**Kick-off: unattended docking station for a patrol quadcopter**

River authorities and power-line operators want patrol flights with nobody on site. We will build a fixed outdoor dock for one quadcopter: it lands, is taken under cover, charged and sent out again. Plan for 200 docks a year. The works cost should stay below EUR 20,000 without the aircraft, which we buy.

**The aircraft (given)**
- Up to 9 kg at take-off and 485 mm high. The landing surface must bear 180 N.
- Four upright feet, 20 mm thick, on a 300 x 400 mm rectangle.
- Rotor axes up to 305 mm from the middle lengthwise and 362 mm sideways; motor housings 64 mm across.
- Blades reach 266 mm from the rotor axis, with their undersides 228 mm above the ground. They pivot at the rotor with friction, and the motors can creep.
- It charges through its feet, at up to 52.8 V and 15 A.
- It touches down within 150 mm of its aim.

**Site**
- Concrete plinth with M12 ground anchors; the dock is rolled on and levelled there.
- With the service doors shut, and the roof open or shut: at most 2.2 m wide, 1.75 m deep and 1.7 m high. At most 550 kg with the aircraft.
- 230 V mains, 2,800 W at most.
- IP55 when shut. Air from -15 to +40 °C, with the aircraft's bay held between 5 and 35 °C. Roof and service doors must be usable in wind of 12 m/s.

**Operation**
- Under cover within three minutes of touchdown.
- If the mains fails, the dock must still close itself.
- An emergency stop within reach outside; opening a service door must also stop all drives.

Layout, mechanisms, materials, processes and suppliers are open.

# The design

**The blades set the size of the roof**

1. *Fold the blades before the aircraft goes in.* With blades out it measures 2 x (305 + 266) = 1,142 mm by 2 x (362 + 266) = 1,256 mm. Two roof halves laid open beside such a hole need at least 2 x 1,142 = 2,284 mm, and the site gives 2,200. With the blades turned inward, it is 2 x (362 + 32) = 788 mm wide over the motors. An opening 880 mm square leaves 46 mm a side there.

2. *Two leaves that turn over by 180°.* A leaf stopped upright would stand 470 mm from the middle, inside the rotors' 571 mm reach. Lying open, the highest fitting on the leaves is at 1,463 mm. The blades of a landed aircraft pass at 1,513 mm, so 50 mm remain.
   - A leaf is estimated at 13 kg: 13 x 9.81 x 0.23 m = 29 N m. Wind of 12 m/s gives 88 Pa x 1.2 x 0.44 m² x 0.23 m = 11 N m. Together that is 40 N m.
   - A single leaf has twice the mass at twice the lever, about 117 N m before wind. It loses.
   - Each leaf gets a braked 100 W servo of 0.32 N m, a 10:1 planetary and a 60:1 worm stage. At 47% efficiency that is 0.32 x 600 x 0.47 = 90 N m; the box is rated at 60.
   - The box rides on the 20 mm stainless hinge shaft, and a torque arm with a rubber bush holds it. Errors in the welded frame then do not load its bearings.

**Getting 485 mm of aircraft under a flat roof**

3. *Sink the pad.* With a fixed pad, the roof halves must be shells about 485 mm deep. Turned over, they stand in the rotor plane at 228 mm or take the cabinet's room. A sinking pad allows flat leaves. The aircraft's top must fall from 1,770 mm to below the fittings that hang at 1,253 mm from the shut leaves, which is 517 mm. The travel is 620 mm.

4. *One servo, two ball screws.* Two servos would cost a second driver and could tilt the pad after a fault. One braked 400 W servo turns two 20 x 5 screws through 3:1 toothed belts.
   - At 50 mm/s the screws make 600 rpm.
   - The pad module is estimated at 45 kg. With the 180 N load the lift carries 621 N. The servo needs 621 x 0.005 / (2π x 0.9 x 3) = 0.18 N m and has 1.27.
   - Ball screws run back under load, so the brake holds the pad. It acts through the belts: if one breaks, that end can sink. A brake on each screw or a prop for service must be added; the model has neither.
   - Four 20 mm profile rails guide it. Their steel seats are milled after welding, because weld distortion would jam the blocks.
   - The pad frame's four sides are 30 x 40 x 3 aluminium tube. With all 621 N at the middle of one beam, 621 x 1,170 / 4 / 4,070 mm³ = 45 MPa.

**Bringing the feet to a known place**

5. *Four moving bars at two heights.* A funnel would need about 150 mm of depth at 45° for the landing error, and could not move the aircraft afterwards. The bars park under the rim, so the whole opening is free for landing.
   - Trapezoidal screws Tr14 x 3 drive them at 30 mm/s. They lock themselves and need no brake. The time limit allows this speed.
   - At 33% efficiency, a 1 N m stepper gives 2π x 0.33 x 1 / 0.003 = 690 N; the driver limits it to 400 N. Sliding 9 kg at a friction of 0.5 takes 44 N.
   - The two bars that travel along the width have a screw each, because they must also carry the aircraft sideways. The other pair shares a left-and-right-hand screw, which saves a motor and driver. That pair carries the charging contacts.

**Turning the blades in**

6. *Swinging fingers on the open leaves.* Sloping guides on the rim would lift thin blades as hard as they turn them. Instead the pad dips 75 mm and the bars carry the aircraft 120 mm toward each leaf in turn. Two arms swing acetal fingers into the rotor discs, the rotors creep until their blades lie against them, and the arms sweep 30° further.
   - The tips then lie 305 + 266 x cos 68.8° = 401 mm from the middle, about 405 with the blade's width. The opening's edge is at 440.
   - One 24 V worm gearmotor a leaf drives both arms through meshing gears and 3.6:1 belts. The drive is rated at 4 N m: 2 N m an arm, or 18 N at 110 mm.

**A cabinet without moulds**

7. *Welded steel tube and folded sheet.* At 200 a year a moulded shell must pay for large moulds, and would still need a frame for the drives. The mass limit allows steel, so aluminium's price buys nothing here. The frame is 40 x 40 tube in S235, 2 mm thick and 3 mm at the bearers; the door mullions are 40 x 20 x 3. Most skins are DC01, 1.5 mm. Leaves and pad are aluminium, because drives move them.

8. *Heat and rain.* Closed-cell foam, 20 mm thick, lines the walls, doors, deck and floor. A 1,000 W climate unit heats and cools. Foam strips seal doors, panels and roof. A kerb holds rain on the pad, and two hoses lead it through the floor.

9. *Supply and stopping.* A 48 V, 15 Ah battery backs the drives. Sinking and closing take about 400 W x 12.4 s + 2 x 100 W x 9 s = 2 Wh of its 720. The stop button and three door switches act on a safety relay, which drops the drive and charge contactors and the finger motors' supply; the brakes then fall in. An energy chain feeds the moving pad. Leaf cables cross at the hinge, where they only twist.

**How the pieces are made**
- Frame tubes: sawn, drilled in jigs, welded.
- Skins, doors, trays, brackets: laser-cut, and folded where needed. The louvred left wall is punched.
- Hinge arms, hangers, stools, nut brackets: milled 6061.
- Axles, hubs, stops, bushes, fingers: turned. Gears: turned and hobbed brass.
- Centring bars: sawn flat bar. The same piece serves as bar and as yoke, eight a dock.
- Bought: motors, gearboxes, screws, guides, belts, bearings, latches, castors, electrics.

**Order of assembly**
1. Weld the frame with floor, lift posts and rail seats; mill the seats, both of a side in one set-up; weld on deck, sills and fixed skins; measure the seats again, as these welds can pull them; powder coat.
2. Fit rivet nuts, jack screws, castors, foam and seals.
3. Fit control plate, battery and charger.
4. Mount the lift rails, slide in the finished lift beam, and bolt on the cheeks.
5. Build the pad module on a bench, bring it in from the back, shim and bolt it.
6. Lower each finished leaf onto the deck.
7. Hang the doors and wire the dock; connect and close left wall, rear panel and rear shoulder.
8. Test the stop circuit, level and anchor on site.

For service, the front doors open onto the electrics; the rear panel and left wall unscrew.

**Check against the brief**
- Width: met, 1,949 of 2,200 mm from stop button to open right leaf. Depth: met, 1,557 of 1,750 mm over latches and screws. Height: met, 1,463 mm open and 1,430 shut, of 1,700.
- Mass: estimated at 430 of 550 kg with the aircraft; to be weighed.
- Pad load of 180 N: met, 45 MPa in the most loaded beam, of the 65 that 6063-T6 keeps even beside a weld; the 3 mm sheet sees less, about 15 MPa, under each foot's 45 N.
- Landing error: met. The feet have 440 - 210 = 230 mm in the tighter direction, and need 150.
- Charging through the feet: the charger gives 52.8 V and 15 A, and the contacts are rated at 60 V and 15 A. With no current to spare, their heating is to be tested.
- Three minutes: the moves add up to about 75 s; creeping rotors and slow ends to be tested.
- Wind: the leaf drives meet it, 40 of 60 N m. The door stays are to be tested.
- IP55: to be tested.
- Bay temperature: to be tested. At an estimated loss of 43 W/K, 1,000 W of heat gives about 23 K above the outside air. At +40 °C the unit must remove 5 x 43 = 215 W, up to 240 W from the 24 V side and 302 W of supply losses: 757 W before the sun. The sun's share has to be worked out against the unit's cooling power; if that falls short, the leaves need insulation.
- 2,800 W: met, with a lock on charging. All three at full load, climate unit, charger and drive supply would add up to 1,000 + 792 + 960 = 2,752 W before losses, and the 48 W left would ask for supplies of 97% efficiency. So the controller charges the aircraft only while the roof is shut and all drives rest. The drive supply then feeds only the 240 W of the 24 V side and the dock's own battery, which it charges at no more than 3 A, or 3 x 58.4 V = 175 W: at 80% efficiency, 1,000 + (792 + 240 + 175) / 0.8 = 2,509 W. While the drives run, it is at most 1,000 + (960 + 175) / 0.8 = 2,419 W. The price is that an empty battery takes 15 / 3 = 5 hours to fill.
- Closing without mains: enough energy; to be tested.
- Emergency stop and door stop: provided; to be tested.
- Rolling, levelling, anchoring: met, with four 250 kg castors, of which two opposite ones bear about 430 / 2 = 215 kg each if one hangs free, and four hollow jack screws that pass M12 anchors.
- Cost: not costed; parts and labour must be priced against the EUR 20,000 before release. Sheet work without moulds, one lift servo and shared motors serve it.

Trade-offs I accept, save the second and third:
- The leaves have no insulation.
- No safety edge or light barrier guards the roof. A sounder, slow ends and limited torque don't save a hand under a leaf, so before release pressure-sensitive edges must stop and reverse it wherever it closes on rim, deck or the other leaf; their place beside the seals has to be worked out, and whether a leaf at full speed stops within their give. The model still lacks these edges.
- The 50 mm under the blades is all the allowance for a tilted landing. Over a corner foot, about 6° uses it up. The buyer has still to say how far the aircraft tips; if further, the cover and fingers must sit lower.
- The sideways bars end their carry 2.5 mm before their stops.

design.py (build123d, millimetres) builds the pieces and their assembly, and ends with product, the parts list, where each made piece names the folder of its shop programs. Its other words: bodies: what moves as one, the first standing still; joins: how the copies of a body hold; joints: a tree, each at 0 in the pose drawn; stops: copies that meet at the end of a range; loops: pins that close a linkage; couples: gears, screws, belts and cables; cables: drawn only; order: each copy with the way it comes from, and how far; show: about six seconds of the product at work; bends: pressed aside as the other moves; carries: the load of its use; yearly: how many are made in a year; spec: the ratings, loads, sizes and flows of such a product; drives: what moves each axis; tools: tool points with their payload. Part 1 of 5:

FILE: design.py
"""Fixed drone dock: a faceted cabinet with two flip-over roof leaves, a lifting pad and centring bars."""

import functools
import math
from collections import defaultdict

from build123d import *


# Cabinet
HALF_W, HALF_D, TOP = 950, 730, 1430
SKIRT, SEAM, DECK = 80, 1277, 1330
REAR_SEAM, CURB_H = 1262, 15  # the rear shoulder laps over its rail and over a curb on the deck
NOSE_X, NOSE_Y, NOSE_Z = 570, 815, 1350
WALL_X, RETURN_Y = 920, 690
SKIN, DECK_T, SILL_T, RIB_T, PLATE_T, BEND_R = 1.5, 2, 3, 4, 6, 2
FLOOR_T, PANEL_T = 1.5, 1.2
SEAM_GAP, WELD_GAP, LEAD_IN = 0.5, 0.1, 0.5
RIVET_NUT, CLINCH_HOLE, STANDOFF_HOLE = {5: 7, 6: 9}, 5.4, 4.2  # holes for rivet nuts, M4 clinch nuts and M3 standoffs
LIGHT_WALL, BLIND = 2, (14, 18)  # wall of the light aluminium tubes; thread and drill depth of blind holes
BAY_X, OPENING = 55, 440  # the bay's middle lies right of the cabinet's
FRONT_SHOULDER = [(WALL_X, -RETURN_Y), (680, -540), (-680, -540), (-WALL_X, -RETURN_Y)]
REAR_SHOULDER = [(-WALL_X, RETURN_Y), (-500, 505), (630, 505), (WALL_X, RETURN_Y)]
LEDGE_X, LEDGE_SPLAY, LEDGE_DEPTH = 345, 20, 25
RIM_H, RIM_W, RIM_WALL, RIM_X = 15, 30, 1.5, 458
RIM_SEAL_W, RIM_SEAL_H = 12, 10  # the shut leaf squeezes it to 7
REST, REST_Y, RIM_SCREWS = (60, 16, 7), 444, [(x, -7) for x in (-200, 200)]  # the shut leaves lie on the rests; the screws close the rim's welding vents
TAPPING_D, TAPPING_PILOT = 3.5, 2.8
LINER_T = 20  # closed-cell insulation, glued inside the skin between frame and stiffeners
LINERS = {"Wide liner": (480, 1080), "Liner": (260, 1080), "Narrow liner": (150, 1080), "Wall liner": (345, 1140), "Floor liner": (220, 1250), "Side door liner": (180, 980)}
LINER_Z, FLOOR_LINERS_Y, DECK_LINERS, RIGHT_LINERS_Y = 677, (-547, -247, -27, 193), [("Liner", -746), ("Narrow liner", 801)], (280, 545)
PANEL_RIBS_X, PANEL_LINERS, WALL_RIB_Y, WALL_LINER_Y = (-560, 0, 560), [("Wide liner", 280), ("Liner", 735)], 262, 476
DOOR_LINER_Z, DOOR_LINER_AT, LEFT_LINERS, SIDE_LINERS_Y = 645, 175, [("Narrow liner", -468), ("Liner", -160)], (-370, -95)
STRIP_Z, STRIP_H, STRIP_WIDTHS, STRIP_T = 190, 835, (30, 48, 96), 3
STRIP_SLOT = (14, 780)

# Doors
DOOR_X, DOOR_SPLIT, DOOR_GAP, HINGE_GAP, DOOR_DEPTH, DOOR_R = 868, 320, 4, 7, 22, 150
PIVOT_ALONG, PIVOT_IN = 13, 11
BUSH_D, BUSH_SEAT, BUSH_BORE, BUSH_FLANGE, BUSH_T = 12, 12.08, 6.1, 18, 4
DOOR_PLAY = 2.5  # under the upper bush, for the error of the welded sills
DOOR_Z = (SKIRT + SILL_T + BUSH_T, SEAM - SILL_T - BUSH_T - DOOR_PLAY)
SIDE_Y, SIDE_Z = (-555, 115), (170, 1230)
SIDE_DOOR_Z = (SIDE_Z[0] + BUSH_T, SIDE_Z[1] - BUSH_T - DOOR_PLAY)
LATCH_OFF, LATCH_Z, LATCH_BARREL, LATCH_SCREWS = 41, 835, 22, (-25, -85)
FOAM_IN, FOAM_W, FOAM_H, FOAM_SHORT = 19.5, 10, 12, 40
MULLION_IN, MULLION_D = FOAM_IN + FOAM_W, 20
STIFFENER = (1000, 40, 15, 18)  # length, crown, height, brim
STRIP, SQUEEZE = 12, 3  # square foam strip at the jambs and behind the screwed panels
JAMB_AT, JAMB_BAR = PIVOT_ALONG - SQUEEZE + STRIP, (3, 20)
PIVOT_SEAL, PIVOT_SEAL_H = (36, 17), (6, 9.5)  # under and over each door, from its bush to the long seal
DOOR_SWING, STAY_AT, STAY_IN = 115, 150, {"left": 58, "right": 58, "side": 33}  # a wind stay's pivot along its door, and its slider behind the hinge
STAY_L, STAY_SLOT, STAY_W, STAY_T, STAY_PIN, STAY_DROP, STAY_FOOT = 450, 260, 16, 6, 8, 30, 28
STUD_D, STUD_L, STUD_FLANGE, LUG_T = 6, 16, 14, 1.6  # weld studs for wind stays and earth wires

# Frame
TUBE, TUBE_WALL, LIFT_WALL, TUBE_R = 40, 2, 3, 4
FRAME_X, FRONT_Y, REAR_Y = WALL_X - SKIN - TUBE / 2, -680, HALF_D - SKIN - TUBE / 2
LOW_Z, HIGH_Z, REAR_RAIL_Z = SKIRT + TUBE / 2, DECK - DECK_T - TUBE / 2, 1252
FLOOR = SKIRT + TUBE + FLOOR_T
CROSS_Y, JOIST_Y = 590, 380
WALL_SCREWS_Y = (-600, -300, 0, 300, 600)
PANEL_X, PANEL_SCREWS_X, PANEL_SCREWS_Z = 912, (-750, -375, 0, 375, 750), (400, 700, 1000)
LUGS_X, LUG_W, LUG_H, HOOD_SCREW_Z = (-800, 0, 800), 40, 48, 1300
FOOT_PLATE, FOOT_T, ANCHOR_OFF, ANCHOR_HATCH = 120, 12, 70, 45
JACK_D, JACK_PITCH, JACK_BORE, JACK_L, JACK_HEAD = 20, 1.5, 13, 88, 10  # an M12 ground anchor goes down through each hollow jack screw
ANCHORS = [(s * (FRAME_X - ANCHOR_OFF), y) for s in (-1, 1) for y in (FRONT_Y + ANCHOR_OFF, REAR_Y - ANCHOR_OFF)]
GUSSETS_X, GUSSET = (-560, -280, 0, 560), (80, 32)  # they carry the threshold
DRIVE_BAY = (-680, 740)
GLANDS = [(-760, -520), (-760, -440)]
DRAINS = [(x, y) for x in (-820, 820) for y in (-300, 560)]

# Lift
PAD_Z, TRAVEL = 1285, 620
LIFT_X, LIFT_Y = 649, 400
RAIL_Z, RAIL_L, RAIL_PITCH, RAIL_H, BLOCK_H = 470, 780, 60, 17.5, 30  # HGR20 profile rail
RAIL_SCREWS_Z = [RAIL_Z + 30 + RAIL_PITCH * k for k in range(RAIL_L // RAIL_PITCH)]
RAIL_W, RAIL_SEAT_T, RAIL_SEAT_Y, RAIL_EDGE = 20, 8, (-10, 14), 2  # the seat's face and its reference edge are milled after welding
RAIL_FACE, RAIL_TAP_CLEAR = LIFT_X - TUBE / 2 - RAIL_SEAT_T, 7
BLOCK_Z, BLOCK_HOLES = -115, [(y, z) for y in (-16, 16) for z in (-18, 18)]
STOP_D, STOP_H, STOP_SEAT = 20, 10, 3
LIFT_STOP_H, LIFT_STOP_SPIGOT = 6, (9.4, 8)  # it sits in the rail's counterbore
LIFT_SWITCH_Z, LIFT_SWITCH_OFF, LIMIT_REACH, LIMIT_TAP = (515, 1277), 21.5, 15, (12, 15)  # a cheek passes at 2.5, and trips each 5 before the stop
BEAM_L, BEAM_W, BEAM_H, BEAM_T, BEAM_FOOT = 1410, 140, 64, 5, 32
HATCH_X, HATCH_Y, HATCH_LAP, HATCH_SCREWS = (145, 560), 40, 16, [(x, y) for x in (170, 535) for y in (-49, 49)]
IDLER_X, IDLER_D, IDLER_SET = 110, 32, 26
BEAM_TOP, BEAM_SCREW_Y = FLOOR + BEAM_H, 89
THRUST_PILOT, THRUST_PCD, SERVO_PILOT, SERVO_PCD = 40, 50, 50, 70  # FK15 support and 60 mm servo flange
THRUST_W, THRUST_FLANGE, THRUST_RING, THRUST_SEAT, THRUST_STOOL_H = 52, 15, 37, 40.05, 30  # the stool leaves room for the lock nut over the pulley
THRUST_Z, JOURNAL, JOURNAL_THREAD = BEAM_TOP + THRUST_STOOL_H, 47, 15  # FK15 shaft end, with M15 x 1
HEAD_BEARING_Y, PACKER_T = 26.5, 5  # KFL002 flange bearing; its packer is picked to suit, and goes in last
LIFT_BELT_Z, LIFT_PULLEY_R, BELT_W, BELT_T = (154, 168), 47.75, 9, 2.5  # HTD 5M, 60 teeth
SCREW_KEY, SERVO_KEY, LIFT_KEY_Z = (4, 20, 3.5), (5, 20, 4), 167  # DIN 6885 A: width, length, and the keyseat's floor from the axis
SMALL_PULLEY_R, BIG_PULLEY_R = 15.9, 57.3  # HTD 5M, 20 and 72 teeth
SERVO_GRUB_Z = LIFT_BELT_Z[1] + BELT_W / 2
NUT_Z, NUT_H, NUT_W, NUT_BORE, NUT_SEAT, NUT_PCD, NUT_REACH = -145, 40, 64, 36, 36.05, 47, 32  # SFU2005 ball nut
NUT_SCREWS = [(y, z) for y in (-20, 20) for z in (10, 30)]
CHEEK_T, CHEEK_H, SHIM_T = 8, 155, 2  # shims are picked to suit; the pad's left end has none, and floats as much each way
CHEEK_X, CHEEK_SLOT = RAIL_FACE - BLOCK_H - CHEEK_T, (11, 8.2)
NUT_FACE = CHEEK_X + CHEEK_T + SHIM_T - LIFT_X
CHAIN_Y, CHAIN_W, CHAIN_H, CHAIN_R, CHAIN_WALL = 610, 50, 24, 60, 7  # the energy chain hangs in a U behind the right cheek
CHAIN_ENDS_Z, CHAIN_END_L, CHAIN_HOLES, CHAIN_BEND_Z = (560, -120), 40, (-15, 15), 520  # its ends on the post, and under the pad's top
CHAIN_X = (CHEEK_X + CHEEK_T - CHAIN_H - 2 * CHAIN_R, CHEEK_X + CHEEK_T)  # the faces that they are screwed to
CHAIN_ARM_T, CHAIN_POST_T, CHAIN_POST_LEGS = 5, 2, (24, 40)
CHAIN_POST_SCREWS = [(BAY_X + CHAIN_X[0] - 25, CHAIN_Y + y) for y in CHAIN_HOLES]

# Pad and centring gear, heights from the pad's top
PAD, PAD_T = 540, 3  # it reaches under the deck
MARKER_R, MARKER_T = 405, 0.2
MARKER_SLOTS, MARKER_SLOT = (-130, 90), (110, 6)
KERB_AT, KERB_W, KERB_H = 535, 8, 3  # it keeps the rain on the pad, and the bars pass over it
SPOUTS, SPOUT_D, SPOUT_WALL, SPOUT_L, HOSE_D = [(s * 496, 496) for s in (-1, 1)], 14, 1, 60, 18
CUFF_L, TAIL_L = 20, 30  # each drain hose is clipped to its spout, and to a tail in the floor
RING_W, RING_H, RING_WALL = 30, 40, 3
RING_AT, RING_Z, PAD_RIB_Y = PAD - RING_W / 2, -PAD_T - RING_H / 2, 200
PAD_SCREWS = (-420, -140, 140, 420)
PLUG_T, PLUG_SCREWS, HEAVY_WASHER = 8, (-9, 9), (6.4, 17, 3)  # the washer bridges the cheek's slot, DIN 7349
BAR_W, BAR_T, BAR_PARK = 30, 12, 467  # parked under the rim
BAR_Z, YOKE_Z, BAR_STEP, BAR_SCREWS = 10, -74, 20, (-8, 8)
SLIDE_H, SLIDE_L, SLIDE_HOLES, GUIDE_L, LONG_GUIDE_L, GUIDE_PITCH = 13, 45, 10, 325, 455, 25  # MGN12H guides
GUIDE_END = BAR_PARK + SLIDE_L / 2
GUIDE_STOPS = [GUIDE_END + STOP_D / 2, GUIDE_END - GUIDE_L - STOP_D / 2]
LINK_W, LINK_T, LINK_HOLE, BAR_FLOAT = 44, 5, 6.2, 1.5  # one link of each bar floats on shoulder screws
LEAD_OFF, LEAD_Z, LEAD_D, LEAD_PITCH, NUT_HOLES = 100, -98, 14, 3, (-11, 11)  # Tr14x3
HANGER_W, HANGER_T, HANGER_Z, HANGER_HOLES = 60, 10, (-32, 85), (-18, 18)
HANGER_SEAT, HANGER_SEAT_DEPTH, HANGER_BORE = 26.02, 8, 20  # H7 for a 6000 bearing
KEEPER_T, LEAD_FLOAT, LEAD_LOCK = 2, 1.5, 7  # keeper and lock nut fix the bearing at the motor; the far one floats in its seat
STOOL, STOOL_L, STOOL_BORE, STOOL_KEY_Z, STOOL_KEY_D, NEMA = 57, 40, 38.1, 26, 12, 47.14  # NEMA 23 face
STOOL_HOLES = [(x * NEMA / 2, y * NEMA / 2) for x in (-1, 1) for y in (-1, 1)]
HOME_SWITCH_AT = 518  # a parked yoke stands 2 from its nose
CONTACT_W, CONTACT_T = 60, 6  # it passes over the X bars
PAD_LANE, BEAM_LANE_Z, LINK_CLIP = CHEEK_X - 7, -50, 16  # the pad's cables lie along the cheeks and under the beams
Y_TRAVEL, X_TRAVEL = GUIDE_L - SLIDE_L, BAR_PARK - (SLIDE_L + HANGER_W) / 2  # the X bars also carry the aircraft over to each leaf's fingers

# Roof leaves: u runs outward from the hinge and z up from it, as the open leaf lies
HINGE_X, HINGE_Z, SHAFT_D, SHAFT_Y = 470, 1358, 20, (-537, 700)
KEY_W, KEY_L, KEY_SEAT, KEY_TOP = 6, 40, 6.5, 12.8  # DIN 6885 A
LEAF_U, LEAF_Y, LEAF_T, LEAF_Z = (-8, 466), 462, 2, (-22, 6)
BED_Z = LEAF_Z[0] + LEAF_T + PLATE_T
ARM_Y, ARM_L, ARM_R, ARM_U, ARM_SCREW_U, ARM_SCREWS, ARM_SEAT = 425, 64, 14, 45, 32, (-22, 0, 22), 0.5
ARM_GRUB_U, ARM_GRUB_Y = 26, 11
ARM_GAP, ARM_SEAL_T = 3, 4.5  # foam closes the gap on both sides of each arm
SPINE_U, SPINE_W, SPINE_H, EDGE_U, EDGE = 14, 30, 20, 437, 25
EDGE_Y, EDGE_STRIP, EDGE_SCREWS = 457, (26.5, 1), [(452, 100 * k) for k in range(-4, 5)]
BED_U, BED_Y, TONGUE_Y, PRONG_U, PRONG_Y = (-6, 165, 434), ARM_Y + ARM_L / 2, (-228, 190), 305, 400
LEAF_RAIL_U, LEAF_RAIL_Z, LEAF_RAIL, LEAF_RAIL_Y, SPACERS_Y, SPACER_D = 285, 20.5, 20, 432, (-420, 0, 420), 12
SPACER_HOLE, SPACER_TOP = 12.5, LEAF_RAIL_Z + LEAF_RAIL - LIGHT_WALL  # the spacers reach through to the upper wall
COVER_U, COVER_Y, COVER_TOP, COVER_R, COVER_FOOT, COVER_SCREW_Y = (150, 370), 115, 105, 100, 22, 60
COVER_SCREWS = [(u, s * COVER_SCREW_Y) for u in (COVER_U[0] - 13, COVER_U[1] + 13) for s in (-1, 1)]
STOWER_AT, GEAR_U, MOTOR_AT = (100, 320.5), 250, (330, -165)  # for belts of 900 and 425
MODULE, TEETH, BACKLASH, GEAR_Z = 1.5, 32, 0.15, (-12, -3)
GEAR_Y = MODULE * TEETH / 2
HUB_D, HUB_SEAT, HUB_BORE, HUB_TOP = 24, 18.03, 12, 32  # knurled, and 0.03 tight in the pulleys
AXLE_D, AXLE_HEAD, AXLE_PLAY, AXLE_L = 11.95, 20, 0.3, 49.5
AXLE_THROW, AXLE_PIN = 1, (-7.5, 2.5)  # the screw is off centre: turned by its pin hole, an axle sets the belt or the mesh
PULLEY_Z, STOWER_BELT_Z, BIG_PULLEY_Z, SWEEP_Z = (-3, 15), (0, 18), 16, 34
SWEEP_R, SWEEP_T, SWEEP_HUB, SWEEP_SCREW, SWEEP_FORK, SWEEP_PARK, SWEEP_RANGE = 110, 4, 26, 18, 13, 103, 150  # the range begins with the arm straight out, and leads toward the bay
FINGER_D, FINGER_L, FINGER_TAP, FINGER_TIP = 12, 64, 10, (2, 8)  # the point turns aside a blade that comes down on it
BRACKET_W, BRACKET_T, BRACKET_Z, BRACKET_Y, BRACKET_FEET = 130, 3, 21, (-60, -32, 24), [(-45, -51), (45, -51)]
BRACKET_OFF = 40  # it has the motor's holes at both ends, and so suits both leaves
MOTOR_HOLES = [(x, y) for x in (-14, 14) for y in (-14, 14)]
MOTOR_FLAT = 3  # from the axis of the gearmotor's 8 mm D shaft; the pulley's set screw bears on it
CAMERA_AT, CAMERA_HOLES, LAMP_AT, LAMP_HOLES = (98, 5), (-60, 60), (415, 20), (-36, 36)
LEAF_SENSORS = [(150, -426, 180), (58, 85, 90)]
BUFFERS = [(330, -300), (330, 300)]
PILLOW_Y, PILLOW_BOLTS, SEAT_PLATE, SEAT_T = 524, (-40, 40), (136, 70), 8  # KP004 pillow block
CAM_Y, CAM_T, CAM_R, CAM_LOBE, CAM_SWITCH_X = 548, 8, 18, (44, 22), 58
GEARBOX_Y, GEARBOX_PCD, WORM_Z = (613, 705), 85, -50  # size 50 worm box; it rides on the shaft
TORQUE_EYE, TORQUE_R, TORQUE_BUSH, TORQUE_LUG = (300, -46), (54, 22), (8.2, 20, 14), (56, 58, 6)  # the drive plate is its torque arm
LEAF_SEAL_R, LEAF_SEAL_WALL = 5.5, 1  # two hollow D strips, which the shut leaves squeeze from 11 to 8
SEAM_CAP_U = (436, 495)  # on the left leaf's roof; it laps over the right leaf, which shuts first

# Electrics
SWITCH_HOLES, SWITCH_BLOCK = (-5.25, 5.25), (12, 20)
DOOR_SWITCH_Z, DOOR_SWITCH_OFF = 250, 1.5  # on the mullions, 2.5 from the shut door
CONTROL_Y, CONTROL_X, CONTROL_TOP, CONTROL_T, CONTROL_FOOT = -440, (-524, 600), 522, 2, 32
CANOPY = (150, 12, 25)  # reach, rise and drip lip of the roof over the electrics
CONTROL_SCREWS = [(x, CONTROL_Y + 22) for x in (-480, -140, 200, 540)]
DIN_X, DIN_Z, DIN_SCREWS = (-524, 205), 400, (-505, -155, 190)  # 35 mm top-hat rail
DRIVERS_X, DRIVER_Z, DRIVER_HOLES = (-420, -260, -100, 60, 220, 525), 230, (-56, 56)
GROMMETS_X, GROMMET_Z, GROMMET_D, EARTH_STUD = (-420, -340, -260, -180, -100, 20, 60, 140, 180, 220, 330, 368, 400, 435, 490, 525), 150, 25, (-510, 320)
BOARD_AT, BOARD, BOARD_R, BOARD_T, BOARD_LIFT = (380, 380), (160, 100), 3, 1.6, 8
BOARD_HOLES = [(x * (BOARD[0] / 2 - 5), y * (BOARD[1] / 2 - 5)) for x in (-1, 1) for y in (-1, 1)]
BOARD_PLUGS = {  # where each socket's mouth lies on the board's edge
    "left leaf": (-50, -50), "right leaf": (-12, -50), "cams": (20, -50), "left home": (55, -50), "drivers": (-80, 20), "right home": (80, -20),
    "computer": (-60, 50), "supply": (-40, 50), "motor supply": (-25, 50), "status lamp": (-10, 50), "front home": (12, 50), "upper limit": (34, 50), "lower limit": (56, 50),
    "charge": (-80, 6), "sounder": (-80, -5), "charger": (80, 0), "mast": (80, 20),
}
HINGE_RUN, LOOP_Y, LAMP_LANE = (-105, 135), 170, 1210  # the holders between which a leaf's cables twist along its hinge, their lane on the leaf, and the height of the status lamp's
SPARE_LOOPS = {1: (299, 340, -234, -272), -1: (365, 403, -370, -417)}  # each leaf's spare length of sensor cable
BOX_HOLES, LEAF_BOX, DECK_BOX = (-45, 45), (335, 10), (BAY_X, 560)
BATTERY_AT, CHARGER_AT = (-200, JOIST_Y), (330, JOIST_Y)
CASE_HOLES = [(x, y) for x in (-170, 170) for y in (-70, 70)]
COOLER_Z, COOLER_HOLES = 720, [(y, z) for y in (-200, 200) for z in (-340, 0, 340)]
LOUVRE, VENT_PITCH, VENT_COUNT, VENT_FIELDS, VENT_HALF = (90, 16, 10), (110, 20), (3, 8), (-190, 190), (170, 95)
COOLER_GAP, COOLER_SEAL_T, COOLER_SEAL_W, WEEP_D, COOLER_DRAIN = 4, 6, 15, 5, (-820, 100)
FITTINGS_Z = 1180  # the row over the climate unit: each fitting with its place along the wall and its thread
FITTINGS = [("Stop button", -180, 22), ("Sounder", -110, 22), ("Weather socket", -40, 16), ("Mast socket", 20, 16), ("Mast socket", 80, 16), ("Antenna", 160, 22)]

HOVER, YAW = Vector(310, 63, 2345), 7
ROTORS = [(289, -362, 75), (289, 362, 81), (-305, 320, 103), (-305, -320, 73)]
SKID_X, SKID_Y, SKID_Z, SKID_FOOT, SKID_FOOT_H = 150, 200, 42, 20, 60
BLADE_Z, BLADE_T, SPIN = (228, 234), 4.8, 1080  # landed, the blades turn 50 above everything on the leaves
STOW_DROP, STOW_SHIFT = 75, 120  # the pad's dip, and the aircraft's way to each leaf
STOWS = {"right": [(0, 55.5), (15, 62.3), (30, 68.5)], "left": [(0, 54.7), (15, 62.7), (30, 68.8)]}  # the arms' swing, and the heading of the blades that lie against their fingers

X, Y, Z = Vector(1, 0, 0), Vector(0, 1, 0), Vector(0, 0, 1)
CUT = Mode.SUBTRACT
CLEAR = {3: 3.4, 4: 4.5, 5: 5.5, 6: 6.6, 8: 9}
PITCH = {3: 0.5, 4: 0.7, 5: 0.8, 6: 1, 8: 1.25, 12: 1.75}


# ---------------------------------------------------------------- features


def block(x0, x1, y0, y1, z0, z1, mode=Mode.ADD):
    with Locations(((x0 + x1) / 2, (y0 + y1) / 2, (z0 + z1) / 2)):
        Box(abs(x1 - x0), abs(y1 - y0), abs(z1 - z0), mode=mode)


def rods(starts, way, d, length, mode=Mode.ADD):
    with Locations(*[Plane(origin=start, z_dir=way) for start in starts]):
        Cylinder(d / 2, length, align=(Align.CENTER, Align.CENTER, Align.MIN), mode=mode)


def rod(start, way, d, length, mode=Mode.ADD):
    rods([start], way, d, length, mode)


def holes(starts, way, d, depth):
    rods(starts, way, d, depth, CUT)


def level(points, z):
    return [(x, y, z) for x, y in points]


def circle_of(pcd, angles=(45, 135, 225, 315)):
    return [(pcd / 2 * math.cos(math.radians(a)), pcd / 2 * math.sin(math.radians(a))) for a in angles]


def outline(points, radii=0):
    """A polygon with one radius, or a radius for each corner."""
    points = [Vector(p) for p in points]
    with BuildSketch() as sketch:
        Polygon(*points, align=None)
        for point, r in zip(points, radii if isinstance(radii, list) else [radii] * len(points)):
            if r:
                fillet(sketch.vertices().sort_by_distance(point)[0], r)
    return sketch.sketch


def oblong(x0, x1, y0, y1, r=0):
    return outline([(x0, y0), (x1, y0), (x1, y1), (x0, y1)], r)


def slots(centres, length, width, turn=0):
    with BuildSketch() as sketch:
        with Locations(*centres):
            SlotOverall(length, width, rotation=turn)
    return sketch.sketch


def inset(line, t):
    """The open line, moved by t to its left."""
    points = [Vector(p) for p in line]
    normals = [Z.cross(b - a).normalized() for a, b in zip(points, points[1:])]
    return [p + (m + n) * (t / (1 + m.dot(n))) for p, m, n in zip(points, normals[:1] + normals, normals + normals[-1:])]


def folded(line, t, radii=BEND_R):
    """The section of a sheet that lies left of the line and is bent at its corners, with these inside radii."""
    points = [Vector(p) for p in line]
    radii = radii if isinstance(radii, list) else [radii] * (len(line) - 2)
    left = [(b - a).cross(c - b).Z > 0 for a, b, c in zip(points, points[1:], points[2:])]
    near = [0, *(r + t * turn for r, turn in zip(radii, left)), 0]
    far = [0, *(r + t * (not turn) for r, turn in zip(radii, left)), 0]
    return outline(points + inset(line, t)[::-1], near + far[::-1])


def along_z(sketch, z0, z1, mode=Mode.ADD):
    extrude(Plane.XY.offset(z0) * sketch, amount=z1 - z0, dir=Z, mode=mode)


def along_x(sketch, x0, x1, mode=Mode.ADD):
    """The sketch lies in y and z."""
    extrude(Plane.YZ.offset(x0) * sketch, amount=x1 - x0, dir=X, mode=mode)


def along_y(sketch, y0, y1, mode=Mode.ADD):
    """The sketch lies in x and z."""
    extrude(Plane.XZ.offset(-y0) * sketch, amount=y1 - y0, dir=Y, mode=mode)


def turned(profile, mode=Mode.ADD):
    """A body of revolution about z from (diameter, z) points."""
    revolve(Plane.XZ * outline([(d / 2, z) for d, z in profile]), Axis.Z, mode=mode)


def flange(a, b, inward, t, leg, angle=90, shape=None):
    """Bends a leg up from the plate's edge a-b, on its outer face; the plate lies left of the edge, seen from inward."""
    a, b = Vector(a), Vector(b)
    edge, turn = (b - a).normalized(), math.radians(angle)
    out, centre = edge.cross(inward), a + inward * (BEND_R + t)
    revolve(Plane(a, x_dir=edge, z_dir=out) * oblong(0, (b - a).length, 0, t), Axis(centre, -edge), angle)
    normal = inward * math.cos(turn) - out * math.sin(turn)
    face = Plane(centre - normal * (BEND_R + t), x_dir=edge, z_dir=-normal)
    extrude(face * (shape or oblong(0, (b - a).length, 0, leg)), amount=t, dir=normal)


def tube(start, end, w=TUBE, h=TUBE, wall=TUBE_WALL, r=TUBE_R, along=along_x):
    along(oblong(-w / 2, w / 2, -h / 2, h / 2, r), start, end)
    along(oblong(wall - w / 2, w / 2 - wall, wall - h / 2, h / 2 - wall, max(r - wall, 0)), start, end, CUT)


def nose_y(x):
    return -NOSE_Y + max(abs(x) - NOSE_X, 0) * (NOSE_Y - HALF_D) / (HALF_W - NOSE_X)


def nose_line(x):
    return [(-x, nose_y(x)), (-NOSE_X, -NOSE_Y), (NOSE_X, -NOSE_Y), (x, nose_y(x))]


def bay(x):
    return BAY_X + x


INNER_X = FRAME_X - TUBE / 2
OUTER_X = FRAME_X + TUBE / 2
RAIL_Y = (FRONT_Y + TUBE / 2, REAR_Y - TUBE / 2)
WALL_Y = RETURN_Y - SEAM_GAP
HINGES = {1: bay(HINGE_X), -1: bay(-HINGE_X)}
NOSE_SLOPE = math.atan2(TOP - NOSE_Z, NOSE_Y - HALF_D)
SETBACK = BEND_R + SKIN
TORQUE_Y = GEARBOX_Y[1] + PLATE_T / 2

# The outer face of each door in plan, with the cabinet on its left, and the end at which it turns
DOORS = {
    "left": (nose_line(DOOR_X)[:2] + [(DOOR_SPLIT - DOOR_GAP / 2, -NOSE_Y)], 0),
    "right": ([(DOOR_SPLIT + DOOR_GAP / 2, -NOSE_Y)] + nose_line(DOOR_X)[2:], -1),
    "side": ([(WALL_X, SIDE_Y[0]), (WALL_X, SIDE_Y[1] - DOOR_GAP / 2)], 0),
}
LATCHES = {
    "left": Plane((DOOR_SPLIT - LATCH_OFF, -NOSE_Y, LATCH_Z), x_dir=X, z_dir=-Y),
    "right": Plane((DOOR_SPLIT + LATCH_OFF, -NOSE_Y, LATCH_Z), x_dir=X, z_dir=-Y),
    "side": Plane((WALL_X, SIDE_Y[1] - LATCH_OFF, LATCH_Z), x_dir=Y, z_dir=X),
}


def pivot(door):
    face, end = DOORS[door]
    line = inset(face, PIVOT_IN)
    point = line[end] + (line[1 if end == 0 else -2] - line[end]).normalized() * PIVOT_ALONG
    return point.X, point.Y


def jamb_frame(door):
    """The pivot, the way along the door from it, and the way into the cabinet."""
    face, end = DOORS[door]
    corner = Vector(face[end])
    return Vector(pivot(door)), (Vector(face[1 if end == 0 else -2]) - corner).normalized(), inset(face, 1)[end] - corner


def switch_holes(x, y, turn):
    """The two screws of a proximity switch whose nose points along turn."""
    a = math.radians(turn)
    return [(x - s * math.sin(a), y + s * math.cos(a)) for s in SWITCH_HOLES]


CAM_SWITCHES = [(x + s * CAM_SWITCH_X, CAM_Y + CAM_T / 2, 90 + 90 * s) for x in HINGES.values() for s in (-1, 1)]


# ---------------------------------------------------------------- frame


def make_front_post():
    with BuildPart() as post:
        tube(SKIRT, DECK - DECK_T, along=along_z)
    return post.part


def make_rear_post():
    with BuildPart() as post:
        tube(SKIRT, DECK - DECK_T, along=along_z)
        holes([(0, TUBE / 2, z) for z in PANEL_SCREWS_Z], -Y, RIVET_NUT[5], TUBE_WALL)
    return post.part


def make_side_rail():
    with BuildPart() as rail:
        tube(*RAIL_Y, along=along_y)
    return rail.part


def make_wall_rail():
    with BuildPart() as rail:
        tube(*RAIL_Y, along=along_y)
        holes([(-TUBE / 2, y, 0) for y in WALL_SCREWS_Y], X, RIVET_NUT[5], TUBE_WALL)
    return rail.part


def make_cross_rail():
    with BuildPart() as rail:
        tube(-INNER_X, INNER_X)
    return rail.part


def make_rear_rail():
    with BuildPart() as rail:
        tube(-INNER_X, INNER_X)
        holes([(x, TUBE / 2, 0) for x in PANEL_SCREWS_X], -Y, RIVET_NUT[5], TUBE_WALL)
    return rail.part


def make_bearer():
    with BuildPart() as bearer:
        tube(*RAIL_Y, wall=LIFT_WALL, along=along_y)
        holes([(0, s * BEAM_SCREW_Y, TUBE / 2) for s in (-1, 1)], -Z, RIVET_NUT[6], LIFT_WALL)
    return bearer.part


def make_joist():
    with BuildPart() as joist:
        tube(TUBE / 2 - LIFT_X, LIFT_X - TUBE / 2)
    return joist.part


def make_head_rail():
    with BuildPart() as rail:
        tube(TUBE / 2 - CROSS_Y, CROSS_Y - TUBE / 2, along=along_y)
        holes([(0, s * HEAD_BEARING_Y, -TUBE / 2) for s in (-1, 1)], Z, RIVET_NUT[6], TUBE_WALL)
    return rail.part


def make_lift_post():
    with BuildPart() as post:
        tube(FLOOR - FLOOR_T, HIGH_Z - TUBE / 2, along=along_z)
        holes([(-TUBE / 2, 0, z) for z in RAIL_SCREWS_Z], X, RAIL_TAP_CLEAR, TUBE_WALL)  # the seat's tap runs out into them
        holes([(LIMIT_REACH - LIFT_SWITCH_OFF, TUBE / 2, z + s) for z in LIFT_SWITCH_Z for s in SWITCH_HOLES], -Y, 3, TUBE_WALL)
    return post.part


def make_rail_seat():
    """Both seats of a side are milled in one set-up, once its posts, bearer and head rail are welded into a ladder."""
    near, far = RAIL_SEAT_Y
    with BuildPart() as seat:
        block(RAIL_Z, RAIL_Z + RAIL_L, near, far, -RAIL_SEAT_T, RAIL_EDGE)
        block(RAIL_Z, RAIL_Z + RAIL_L, near, RAIL_W / 2, 0, RAIL_EDGE, CUT)
        holes([(z, 0, 0) for z in RAIL_SCREWS_Z], -Z, 5, RAIL_SEAT_T)
    return seat.part


def make_foot_plate():
    near, far = -TUBE / 2, FOOT_PLATE - TUBE / 2
    with BuildPart() as plate:
        along_z(oblong(near, far, near, far, 4), -FOOT_T, 0)
        holes([(0, 0, 0)], -Z, 12, FOOT_T)
        holes([(ANCHOR_OFF, ANCHOR_OFF, 0)], -Z, JACK_D, FOOT_T)
    return plate.part


FLOOR_NUTS = CONTROL_SCREWS + CHAIN_POST_SCREWS + [(x + u, y + v) for x, y in (BATTERY_AT, CHARGER_AT) for u, v in CASE_HOLES]
HOSE_OUTLETS = [(bay(x), y) for x, y in SPOUTS]


def make_floor():
    x0, x1, y0, y1 = INNER_X - 1, OUTER_X - SEAM_GAP, RAIL_Y[0] + 1, RAIL_Y[1] - 1
    right = [(x0, FRONT_Y - TUBE / 2), (x0, y0), (x1, y0), (x1, y1), (x0, y1), (x0, REAR_Y + TUBE / 2 - SEAM_GAP)]
    post = TUBE / 2 + SEAM_GAP
    with BuildPart() as floor:
        along_z(outline(right + [(-x, y) for x, y in right[::-1]]), -FLOOR_T, 0)
        holes([(bay(s * LIFT_X), t * BEAM_SCREW_Y, 0) for s in (-1, 1) for t in (-1, 1)], -Z, 12, FLOOR_T)
        for x, y in ((bay(s * LIFT_X), t * LIFT_Y) for s in (-1, 1) for t in (-1, 1)):
            along_z(oblong(x - post, x + post, y - post, y + post, TUBE_R), -FLOOR_T, 0, CUT)
        holes(level(FLOOR_NUTS, 0), -Z, RIVET_NUT[5], FLOOR_T)
        holes(level(GLANDS + HOSE_OUTLETS, 0), -Z, 20.5, FLOOR_T)  # M20 glands and hose tails
        holes(level(DRAINS, 0), -Z, 10, FLOOR_T)
        holes(level([COOLER_DRAIN], 0), -Z, GROMMET_D, FLOOR_T)
        holes(level(ANCHORS, 0), -Z, ANCHOR_HATCH, FLOOR_T)  # for the hammer drill and the socket wrench
    return floor.part


def make_bearing_seat():
    with BuildPart() as seat:
        along_z(oblong(-SEAT_PLATE[0] / 2, SEAT_PLATE[0] / 2, -SEAT_PLATE[1], 0, 3), -SEAT_T, 0)
        holes([(x, PILLOW_Y - CROSS_Y + TUBE / 2, 0) for x in PILLOW_BOLTS], -Z, 8, SEAT_T)
        holes([(s * CAM_SWITCH_X, CAM_Y + CAM_T / 2 + y - CROSS_Y + TUBE / 2, 0) for s in (-1, 1) for y in SWITCH_HOLES], -Z, 3, SEAT_T)
    return seat.part


def make_drive_plate():
    """The gearbox's torque arm."""
    (x, z), (hub, eye) = TORQUE_EYE, TORQUE_R
    arm = belt_loop(hub, eye, math.hypot(x, z)).rotate(Axis.Z, math.degrees(math.atan2(z, x)))
    with BuildPart() as plate:
        along_y(arm, -PLATE_T / 2, PLATE_T / 2)
        holes([(0, -PLATE_T / 2, 0)], Y, 40, PLATE_T)
        holes([(u, -PLATE_T / 2, v) for u, v in circle_of(GEARBOX_PCD)], Y, CLEAR[8], PLATE_T)
        holes([(x, -PLATE_T / 2, z)], Y, TORQUE_BUSH[1], PLATE_T)
    return plate.part


def make_torque_lug():
    """Its slot takes up the error between the rear rail and the hinge."""
    wide, high, adjust = TORQUE_LUG
    eye = HINGE_Z + TORQUE_EYE[1] - REAR_RAIL_Z - TUBE / 2
    with BuildPart() as lug:
        along_y(outline([(-wide / 2, 0), (wide / 2, 0), (wide / 2, high), (-wide / 2, high)], [0, 0, 12, 12]), -PLATE_T, 0)
        along_y(slots([(0, eye)], CLEAR[8] + adjust, CLEAR[8]), -PLATE_T, 0, CUT)
    return lug.part


def make_sill_gusset():
    reach, high = GUSSET
    with BuildPart() as gusset:
        along_x(outline([(0, 0), (0, high), (-6, high), (-reach, 4), (-reach, 0)]), -SILL_T / 2, SILL_T / 2)
    return gusset.part


def make_hood_lug():
    with BuildPart() as lug:
        along_y(outline([(-LUG_W / 2, 0), (LUG_W / 2, 0), (LUG_W / 2, LUG_H), (-LUG_W / 2, LUG_H)], [0, 0, 8, 8]), -PLATE_T, 0)
        holes([(0, 0, HOOD_SCREW_Z - REAR_RAIL_Z - TUBE / 2)], -Y, 5, PLATE_T)
    return lug.part


def make_mullion():
    with BuildPart() as mullion:
        tube(SKIRT + SILL_T, SEAM - SILL_T, TUBE, MULLION_D, LIFT_WALL, along=along_z)
        for s in (-1, 1):
            holes([(s * TUBE / 2, -DOOR_SWITCH_OFF, DOOR_SWITCH_Z + z) for z in SWITCH_HOLES], X * -s, 3, LIFT_WALL)
    return mullion.part


def make_side_mullion():
    with BuildPart() as mullion:
        tube(*SIDE_Z, MULLION_D, TUBE, LIFT_WALL, along=along_z)
        holes([(DOOR_SWITCH_OFF, -TUBE / 2, DOOR_SWITCH_Z + z) for z in SWITCH_HOLES], Y, 3, LIFT_WALL)
    return mullion.part


FRONT_Z = (SKIRT + SILL_T, SEAM - SILL_T)


def upright(wide, deep, heights):
    block(-wide / 2, wide / 2, -deep / 2, deep / 2, *heights)


def make_jamb_bar():
    with BuildPart() as bar:
        upright(*JAMB_BAR, FRONT_Z)
    return bar.part


def make_side_jamb_bar():
    with BuildPart() as bar:
        upright(*JAMB_BAR, SIDE_Z)
    return bar.part


# ---------------------------------------------------------------- skin


def make_deck():
    notch = CROSS_Y + TUBE / 2
    with BuildPart() as deck:
        along_z(oblong(-WALL_X, WALL_X, -WALL_Y, WALL_Y), -DECK_T, 0)
        along_z(oblong(*DRIVE_BAY, notch, HALF_D, 5), -DECK_T, 0, CUT)  # room for the leaf drives
        along_z(oblong(bay(-OPENING), bay(OPENING), -OPENING, OPENING, 2), -DECK_T, 0, CUT)
        holes([(x + u, s * PILLOW_Y, 0) for x in HINGES.values() for u in PILLOW_BOLTS for s in (-1, 1)], -Z, 10, DECK_T)
        holes(level([p for switch in CAM_SWITCHES for p in switch_holes(*switch)], 0), -Z, CLEAR[3], DECK_T)
        holes([(DECK_BOX[0] + x, DECK_BOX[1], 0) for x in BOX_HOLES], -Z, CLINCH_HOLE, DECK_T)
    return deck.part


def make_curb():
    """It keeps the deck's water from running under the rear shoulder"""
    line = inset(REAR_SHOULDER, SKIN + 1)
    first, last = (a + (b - a).normalized() * 15 for a, b in ((line[0], line[1]), (line[-1], line[-2])))
    with BuildPart() as curb:
        along_z(folded([first, *line[1:-1], last], SKIN), DECK, DECK + CURB_H)
    return curb.part


def make_rim_bar():
    with BuildPart() as bar:
        tube(-RIM_X, RIM_X, RIM_W, RIM_H, RIM_WALL, RIM_WALL)
        holes(level(RIM_SCREWS, RIM_H / 2), -Z, TAPPING_PILOT, RIM_WALL)
    return bar.part


def make_leaf_rest():
    with BuildPart() as rest:
        upright(*REST[:2], (0, REST[2]))
    return rest.part


def make_rim_side():
    with BuildPart() as side:
        tube(-OPENING, OPENING, RIM_H, RIM_H, RIM_WALL, RIM_WALL, along_y)
    return side.part


def make_rim_seal():
    with BuildPart() as seal:
        half = LEAF_Y - (LEAF_T + RIM_SEAL_W) / 2
        block(-half, half, -RIM_SEAL_W / 2, RIM_SEAL_W / 2, 0, RIM_SEAL_H)
    return seal.part


def make_sill():
    """Under and over the front doors; it carries their bushes."""
    back = FRONT_Y - TUBE / 2
    right = [(HALF_W, -RETURN_Y), (OUTER_X + SEAM_GAP, -RETURN_Y), (OUTER_X + SEAM_GAP, back)]
    with BuildPart() as sill:
        along_z(outline(nose_line(HALF_W) + right + [(-x, y) for x, y in right[::-1]], [SETBACK, DOOR_R, DOOR_R, SETBACK, SETBACK, 0, 0, 0, 0, SETBACK]), 0, SILL_T)
        holes(level([pivot("left"), pivot("right")], 0), Z, BUSH_D, SILL_T)
    return sill.part


def make_side_sill():
    with BuildPart() as sill:
        along_z(oblong(WALL_X - MULLION_IN - MULLION_D - 5, OUTER_X, SIDE_Y[0] - 25, SIDE_Y[1] + 25, 2), 0, SILL_T)
        holes(level([pivot("side")], 0), Z, BUSH_D, SILL_T)
    return sill.part


def make_front_pillar():
    jamb, half = DOOR_X + HINGE_GAP, (SEAM - SKIRT) / 2 - SILL_T
    with BuildPart() as pillar:
        along_z(folded([(jamb, nose_y(jamb)), (HALF_W, -HALF_D), (HALF_W, -RETURN_Y), (OUTER_X, -RETURN_Y)], SKIN), -half, half)
    return pillar.part


def make_rear_pillar():
    half = (REAR_SEAM - 2 - SKIRT) / 2
    with BuildPart() as pillar:
        along_z(folded([(OUTER_X, RETURN_Y), (HALF_W, RETURN_Y), (HALF_W, HALF_D), (PANEL_X + 1, HALF_D)], SKIN), -half, half)
    return pillar.part


def under_hood(y):
    """Height of the sloping facet's underside."""
    return TOP - SKIN / math.cos(NOSE_SLOPE) + (y + HALF_D) * math.tan(NOSE_SLOPE)


def make_front_band():
    """The upright face over the doors; its top edge follows the hood's facet."""
    face = nose_line(HALF_W)
    line = [(-OUTER_X, -RETURN_Y), (-HALF_W, -RETURN_Y), *face, (HALF_W, -RETURN_Y), (OUTER_X, -RETURN_Y)]
    inner, top = inset(face, SKIN), TOP - SKIN
    low = under_hood(inner[1].Y) - WELD_GAP
    with BuildPart() as band:
        along_z(folded(line, SKIN), SEAM, top)
        block(-NOSE_X - 2, NOSE_X + 2, -NOSE_Y - 1, -NOSE_Y + 5, low, TOP, CUT)
        for kink, corner in ((inner[1], inner[0]), (inner[2], inner[3])):
            run = (corner - kink).normalized()
            length = (top - low) / math.tan(NOSE_SLOPE) / run.Y - 8
            extrude(Plane(kink, x_dir=run, z_dir=run.cross(Z)) * outline([(1, low), (8, low), (length + 6, top), (length + 6, TOP), (1, TOP)]), amount=3, both=True, mode=CUT)
    return band.part


def shoulder_walls(line):
    """The three inner walls of a shoulder, folded down to the deck."""
    corners = [p + Z * TOP for p in inset(line, SETBACK)]
    for a, b, first, last in zip(corners, corners[1:], (3, 0.5, 0.5), (0.5, 0.5, 3)):
        run = (b - a).normalized()
        flange(b - run * last, a + run * first, -Z, SKIN, TOP - SETBACK - DECK)


def make_front_hood():
    tangent = SETBACK * math.tan(NOSE_SLOPE / 2)
    edge, half = -HALF_D + tangent, HALF_W - 14
    down = (NOSE_Y - HALF_D - SKIN) / math.cos(NOSE_SLOPE) - tangent + SKIN * math.tan(NOSE_SLOPE)
    notch = down - LEDGE_DEPTH / math.cos(NOSE_SLOPE)
    right = [(half, 0), (NOSE_X, down), (LEDGE_X, down), (LEDGE_X - LEDGE_SPLAY, notch)]
    facet = outline([(half + x, y) for x, y in right] + [(half - x, y) for x, y in right[::-1]])
    ear = [(HALF_W, edge), (HALF_W, -RETURN_Y), (WALL_X + 3, -RETURN_Y)]
    with BuildPart() as hood:
        along_z(outline(ear + inset(FRONT_SHOULDER, SETBACK) + [(-x, y) for x, y in ear[::-1]]), TOP - SKIN, TOP)
        flange((half, edge, TOP), (-half, edge, TOP), -Z, SKIN, down, math.degrees(NOSE_SLOPE), facet)
        shoulder_walls(FRONT_SHOULDER)
    return hood.part


def make_ledge():
    """The step in the facet over the doors."""
    front = SKIN - NOSE_Y
    back, floor = front + LEDGE_DEPTH, under_hood(front) - WELD_GAP
    with BuildPart() as ledge:
        along_x(folded([(back, under_hood(back) - WELD_GAP), (back, floor), (front, floor)], SKIN), -LEDGE_X - 5, LEDGE_X + 5)
    return ledge.part


def make_ledge_cheek():
    """It closes one splayed end of the step, between the ledge and the facet."""
    splay = math.atan2(LEDGE_SPLAY, LEDGE_DEPTH)
    long, rise = (LEDGE_DEPTH - SKIN * math.sin(splay)) / math.cos(splay) - WELD_GAP, math.cos(splay) * math.tan(NOSE_SLOPE)
    with BuildPart() as cheek:
        along_y(outline([(1, 0), (long - BEND_R, 0), (long, BEND_R), (long, long * rise + WELD_GAP), (1, rise + WELD_GAP)]), -SKIN / 2, SKIN / 2)
    return cheek.part


def make_rear_band():
    right = [(OUTER_X, RETURN_Y), (HALF_W, RETURN_Y), (HALF_W, HALF_D)]
    with BuildPart() as band:
        along_z(folded(right + [(-x, y) for x, y in right[::-1]], SKIN), REAR_SEAM, TOP - SKIN)
        holes([(x, HALF_D, HOOD_SCREW_Z) for x in LUGS_X], -Y, CLEAR[5], SKIN)
    return band.part


def make_rear_hood():
    ear = [(WALL_X + 3, RETURN_Y), (HALF_W, RETURN_Y), (HALF_W, HALF_D)]
    wall, drop = REAR_SHOULDER[1][1], 100
    with BuildPart() as hood:
        along_z(outline(inset(REAR_SHOULDER, SETBACK) + ear + [(-x, y) for x, y in ear[::-1]]), TOP - SKIN, TOP)
        shoulder_walls(REAR_SHOULDER)
        along_y(slots([(x, HINGE_Z - drop / 2) for x in HINGES.values()], drop + SHAFT_D + 4, SHAFT_D + 4, 90), wall, wall + SKIN, CUT)
    return hood.part


def make_right_wall():
    with BuildPart() as wall:
        along_x(oblong(-WALL_Y, WALL_Y, SKIRT, DECK - DECK_T), OUTER_X, WALL_X)
        along_x(oblong(SIDE_Y[0] - HINGE_GAP, SIDE_Y[1] + DOOR_GAP / 2, *SIDE_Z, 2), OUTER_X, WALL_X, CUT)
    return wall.part


WALL_SCREWS = [(-WALL_X, y, z) for y in WALL_SCREWS_Y for z in (LOW_Z, HIGH_Z)]
COOLER_SCREWS = [(-WALL_X, y, COOLER_Z + z) for y, z in COOLER_HOLES]
VENTS = [((i - (VENT_COUNT[0] - 1) / 2) * VENT_PITCH[0], COOLER_Z + z + (k - (VENT_COUNT[1] - 1) / 2) * VENT_PITCH[1])
         for z in VENT_FIELDS for i in range(VENT_COUNT[0]) for k in range(VENT_COUNT[1])]
WEEPS = [(-WALL_X, s * VENT_PITCH[0], COOLER_Z + z - VENT_HALF[1] + WEEP_D / 2) for z in VENT_FIELDS for s in (-1, 1)]
PANEL_Y = HALF_D - SKIN + PANEL_T
PANEL_SCREWS = [(x, PANEL_Y, z) for x in PANEL_SCREWS_X for z in (LOW_Z, REAR_RAIL_Z)] + [(s * FRAME_X, PANEL_Y, z) for s in (-1, 1) for z in PANEL_SCREWS_Z]


def louvre(lower):
    """The hood of one louvre, open toward -y, sunk by lower."""
    long, wide, high = LOUVRE
    with BuildPart() as hood:
        along_x(outline([(-wide / 2, -lower), (wide / 2, -lower), (-wide / 2, high - lower)]), -long / 2, long / 2)
        for s in (-1, 1):
            split(bisect_by=Plane((s * long / 2, 0, -lower), x_dir=(0, wide, 0), z_dir=(-s, 0, -1)))
    return hood.part

def make_left_wall():
    """It carries the climate unit, the stop button and the aerials' sockets"""
    with BuildPart() as wall:
        along_x(oblong(-WALL_Y, WALL_Y, SKIRT, DECK - DECK_T - SEAM_GAP), -WALL_X, -OUTER_X)
        with Locations(*[facing((-WALL_X, y, z), -X) for y, z in VENTS]):
            add(louvre(0))
            add(louvre(SKIN), mode=CUT)
        holes(WALL_SCREWS + COOLER_SCREWS, X, CLEAR[5], SKIN)
        holes(WEEPS, X, WEEP_D, SKIN)
        for _, y, thread in FITTINGS:
            holes([(-WALL_X, y, FITTINGS_Z)], X, thread + 0.5, SKIN)
    return wall.part


def make_cooler_seal():
    """It shuts the climate unit's outer air circuit off from the cabinet"""
    (half, high), lap = VENT_HALF, COOLER_SEAL_W
    with BuildPart() as seal:
        along_x(oblong(-half - lap, half + lap, VENT_FIELDS[0] - high - lap, VENT_FIELDS[1] + high + lap, 5), 0, COOLER_SEAL_T)
        for z in VENT_FIELDS:
            along_x(oblong(-half, half, z - high, z + high, 3), 0, COOLER_SEAL_T, CUT)
    return seal.part


def liner_sheet(name):
    upright(*LINERS[name], (0, LINER_T))


def make_wide_liner():
    with BuildPart() as liner:
        liner_sheet("Wide liner")
    return liner.part


def make_liner():
    with BuildPart() as liner:
        liner_sheet("Liner")
    return liner.part


def make_narrow_liner():
    with BuildPart() as liner:
        liner_sheet("Narrow liner")
    return liner.part


def make_wall_liner():
    with BuildPart() as liner:
        liner_sheet("Wall liner")
    return liner.part


def make_floor_liner():
    with BuildPart() as liner:
        liner_sheet("Floor liner")
    return liner.part


def make_side_door_liner():
    with BuildPart() as liner:
        liner_sheet("Side door liner")
    return liner.part


def make_rear_panel():
    """The service panel"""
    with BuildPart() as panel:
        along_y(oblong(-PANEL_X, PANEL_X, SKIRT, REAR_SEAM - 2, 2), PANEL_Y - PANEL_T, PANEL_Y)
        holes(PANEL_SCREWS, -Y, CLEAR[5], PANEL_T)
    return panel.part


def make_stiffener():
    """A top-hat section, spot welded behind a door or panel"""
    length, crown, high, brim = STIFFENER
    right = [(crown / 2 - SKIN, high - SKIN), (crown / 2 - SKIN, 0), (crown / 2 + brim, 0)]
    with BuildPart() as stiffener:
        along_z(folded([(-x, y) for x, y in right[::-1]] + right, SKIN), -length / 2, length / 2)
    return stiffener.part


# ---------------------------------------------------------------- doors


def door_line(door):
    face = DOORS[door][0]
    back = inset(face, DOOR_DEPTH)
    return [back[0], *face, back[-1]], [BEND_R, *[DOOR_R] * (len(face) - 2), BEND_R]


def door_skin(door, heights):
    line, radii = door_line(door)
    latch = LATCHES[door]
    along_z(folded(line, SKIN, radii), *heights)
    holes([latch.origin], -latch.z_dir, LATCH_BARREL + 0.5, SKIN)
    holes([latch.origin + Z * z for z in LATCH_SCREWS], -latch.z_dir, CLEAR[4], SKIN)


def door_rib(door):
    line, radii = door_line(door)
    back = inset(DOORS[door][0], DOOR_DEPTH)[1:-1]
    along_z(outline(inset(line, SKIN + WELD_GAP) + back, [0, *radii, 0] + [DOOR_R] * len(back)), 0, RIB_T)
    holes(level([pivot(door)], 0), Z, 8.2, RIB_T)


def make_left_door():
    with BuildPart() as door:
        door_skin("left", DOOR_Z)
        along_y(slots([(0, STRIP_Z + STRIP_H / 2)], STRIP_SLOT[1], STRIP_SLOT[0], 90), -NOSE_Y, SKIN - NOSE_Y, CUT)  # lights the strip
    return door.part


def make_right_door():
    with BuildPart() as door:
        door_skin("right", DOOR_Z)
    return door.part


def make_side_door():
    with BuildPart() as door:
        door_skin("side", SIDE_DOOR_Z)
    return door.part


def make_left_door_rib():
    with BuildPart() as rib:
        door_rib("left")
    return rib.part


def make_right_door_rib():
    with BuildPart() as rib:
        door_rib("right")
    return rib.part


def make_side_door_rib():
    with BuildPart() as rib:
        door_rib("side")
    return rib.part


BUSH_PROFILE = [(BUSH_SEAT - 2 * LEAD_IN, -SILL_T), (BUSH_SEAT, LEAD_IN - SILL_T), (BUSH_SEAT, 0), (BUSH_FLANGE, 0), (BUSH_FLANGE, BUSH_T)]


def make_door_bush():
    with BuildPart() as bush:
        turned([(BUSH_BORE, -SILL_T), *BUSH_PROFILE, (BUSH_BORE, BUSH_T)])
    return bush.part


def make_door_seal():
    line = nose_line(DOOR_X - FOAM_SHORT)
    with BuildPart() as seal:
        along_z(outline(inset(line, FOAM_IN) + inset(line, MULLION_IN)[::-1], [0, DOOR_R, DOOR_R, 0] * 2), 0, FOAM_H)
    return seal.part


def make_side_seal():
    with BuildPart() as seal:
        block(WALL_X - MULLION_IN, WALL_X - FOAM_IN, SIDE_Y[0] + FOAM_SHORT, SIDE_Y[1] + TUBE / 2, 0, FOAM_H)
    return seal.part


def make_mullion_seal():
    with BuildPart() as seal:
        block(-FOAM_H, FOAM_H, -FOAM_W, 0, SKIRT + SILL_T + FOAM_H, SEAM - SILL_T - FOAM_H)
    return seal.part


def make_side_mullion_seal():
    with BuildPart() as seal:
        block(0, FOAM_W, -FOAM_H, FOAM_H, SIDE_Z[0] + FOAM_H, SIDE_Z[1] - FOAM_H)
    return seal.part


def make_jamb_seal():
    with BuildPart() as seal:
        upright(STRIP, STRIP, FRONT_Z)
    return seal.part


def make_side_jamb_seal():
    with BuildPart() as seal:
        upright(STRIP, STRIP, SIDE_Z)
    return seal.part


def make_pivot_seal():
    with BuildPart() as seal:
        upright(*PIVOT_SEAL, (0, PIVOT_SEAL_H[0]))
    return seal.part


def make_head_seal():
    with BuildPart() as seal:
        upright(*PIVOT_SEAL, (-PIVOT_SEAL_H[1], 0))
    return seal.part


# The frame's openings behind the two screwed panels: across, then up. Each panel's strips press on the sides of its opening
BAYS = {"Panel": ((-INNER_X, INNER_X), (FLOOR, REAR_RAIL_Z - TUBE / 2)), "Wall": (RAIL_Y, (FLOOR, HIGH_Z - TUBE / 2))}


def bay_strip(panel, standing):
    low, high = BAYS[panel][standing]
    half = (high - low) / 2 + SQUEEZE - STRIP * standing
    upright(STRIP, STRIP, (-half, half))


def make_panel_seal():
    with BuildPart() as seal:
        bay_strip("Panel", False)
    return seal.part


def make_panel_side_seal():
    with BuildPart() as seal:
        bay_strip("Panel", True)
    return seal.part


def make_wall_seal():
    with BuildPart() as seal:
        bay_strip("Wall", False)
    return seal.part


def make_wall_side_seal():
    with BuildPart() as seal:
        bay_strip("Wall", True)
    return seal.part


def make_light_strip():
    foot, waist, head = (w / 2 for w in STRIP_WIDTHS)
    with BuildPart() as strip:
        with BuildSketch(Plane.XZ):
            with BuildLine():
                for s in (-1, 1):
                    ThreePointArc((s * foot, 0), (s * waist, STRIP_H / 2), (s * head, STRIP_H))
                Line((-foot, 0), (foot, 0))
                Line((-head, STRIP_H), (head, STRIP_H))
            make_face()
        extrude(amount=STRIP_T, dir=-Y)
    return strip.part


# ---------------------------------------------------------------- roof leaves


def make_leaf_tray():
    (near, far), (bottom, top) = LEAF_U, LEAF_Z
    back = BEND_R + LEAF_T
    u, y, leg = far - back, LEAF_Y - back, top - bottom - back
    with BuildPart() as tray:
        along_z(oblong(near, u, -y, y), bottom, bottom + LEAF_T)
        flange((SPINE_U, -y, bottom), (u - 1, -y, bottom), Z, LEAF_T, leg)
        flange((u, 1 - y, bottom), (u, y - 1, bottom), Z, LEAF_T, leg)
        flange((u - 1, y, bottom), (SPINE_U, y, bottom), Z, LEAF_T, leg)
    return tray.part


AXLE_BOLTS = [(u + AXLE_THROW, s * y) for u, y in (STOWER_AT, (GEAR_U, GEAR_Y)) for s in (-1, 1)]
ARM_BOLTS = [(ARM_SCREW_U, s * ARM_Y + y) for s in (-1, 1) for y in ARM_SCREWS]
BRACKET_BOLTS = [(MOTOR_AT[0] + BRACKET_OFF + u, MOTOR_AT[1] + y) for u, y in BRACKET_FEET]
CAMERA_BOLTS = [(CAMERA_AT[0], CAMERA_AT[1] + y) for y in CAMERA_HOLES]
BOX_BOLTS = [(LEAF_BOX[0], LEAF_BOX[1] + y) for y in BOX_HOLES]
LAMP_BOLTS = [(LAMP_AT[0], LAMP_AT[1] + y) for y in LAMP_HOLES]


def make_leaf_bed():
    """The plate in the tray on which the leaf's fittings stand; it is turned over for the left leaf."""
    near, middle, far = BED_U
    front, rear = ([(near, s * BED_Y), (PRONG_U, s * BED_Y), (PRONG_U, s * PRONG_Y), (middle, s * PRONG_Y), (middle, y), (far, y)] for s, y in zip((-1, 1), TONGUE_Y))
    half = PLATE_T / 2
    with BuildPart() as bed:
        along_z(outline(front + rear[::-1], 8), -half, half)
        along_z(oblong(middle + 25, far - 30, 85, TONGUE_Y[1] - 20, 8), -half, half, CUT)
        along_z(oblong(middle + 25, PRONG_U - 15, TONGUE_Y[0] + 20, -85, 8), -half, half, CUT)
        holes(level(AXLE_BOLTS + ARM_BOLTS + [(LEAF_RAIL_U, y) for y in SPACERS_Y], half), -Z, 5, PLATE_T)
        holes(level(COVER_SCREWS + BRACKET_BOLTS + CAMERA_BOLTS + LAMP_BOLTS + BOX_BOLTS, half), -Z, 4, PLATE_T)
        holes(level([p for switch in LEAF_SENSORS for p in switch_holes(*switch)], half), -Z, 3, PLATE_T)
    return bed.part
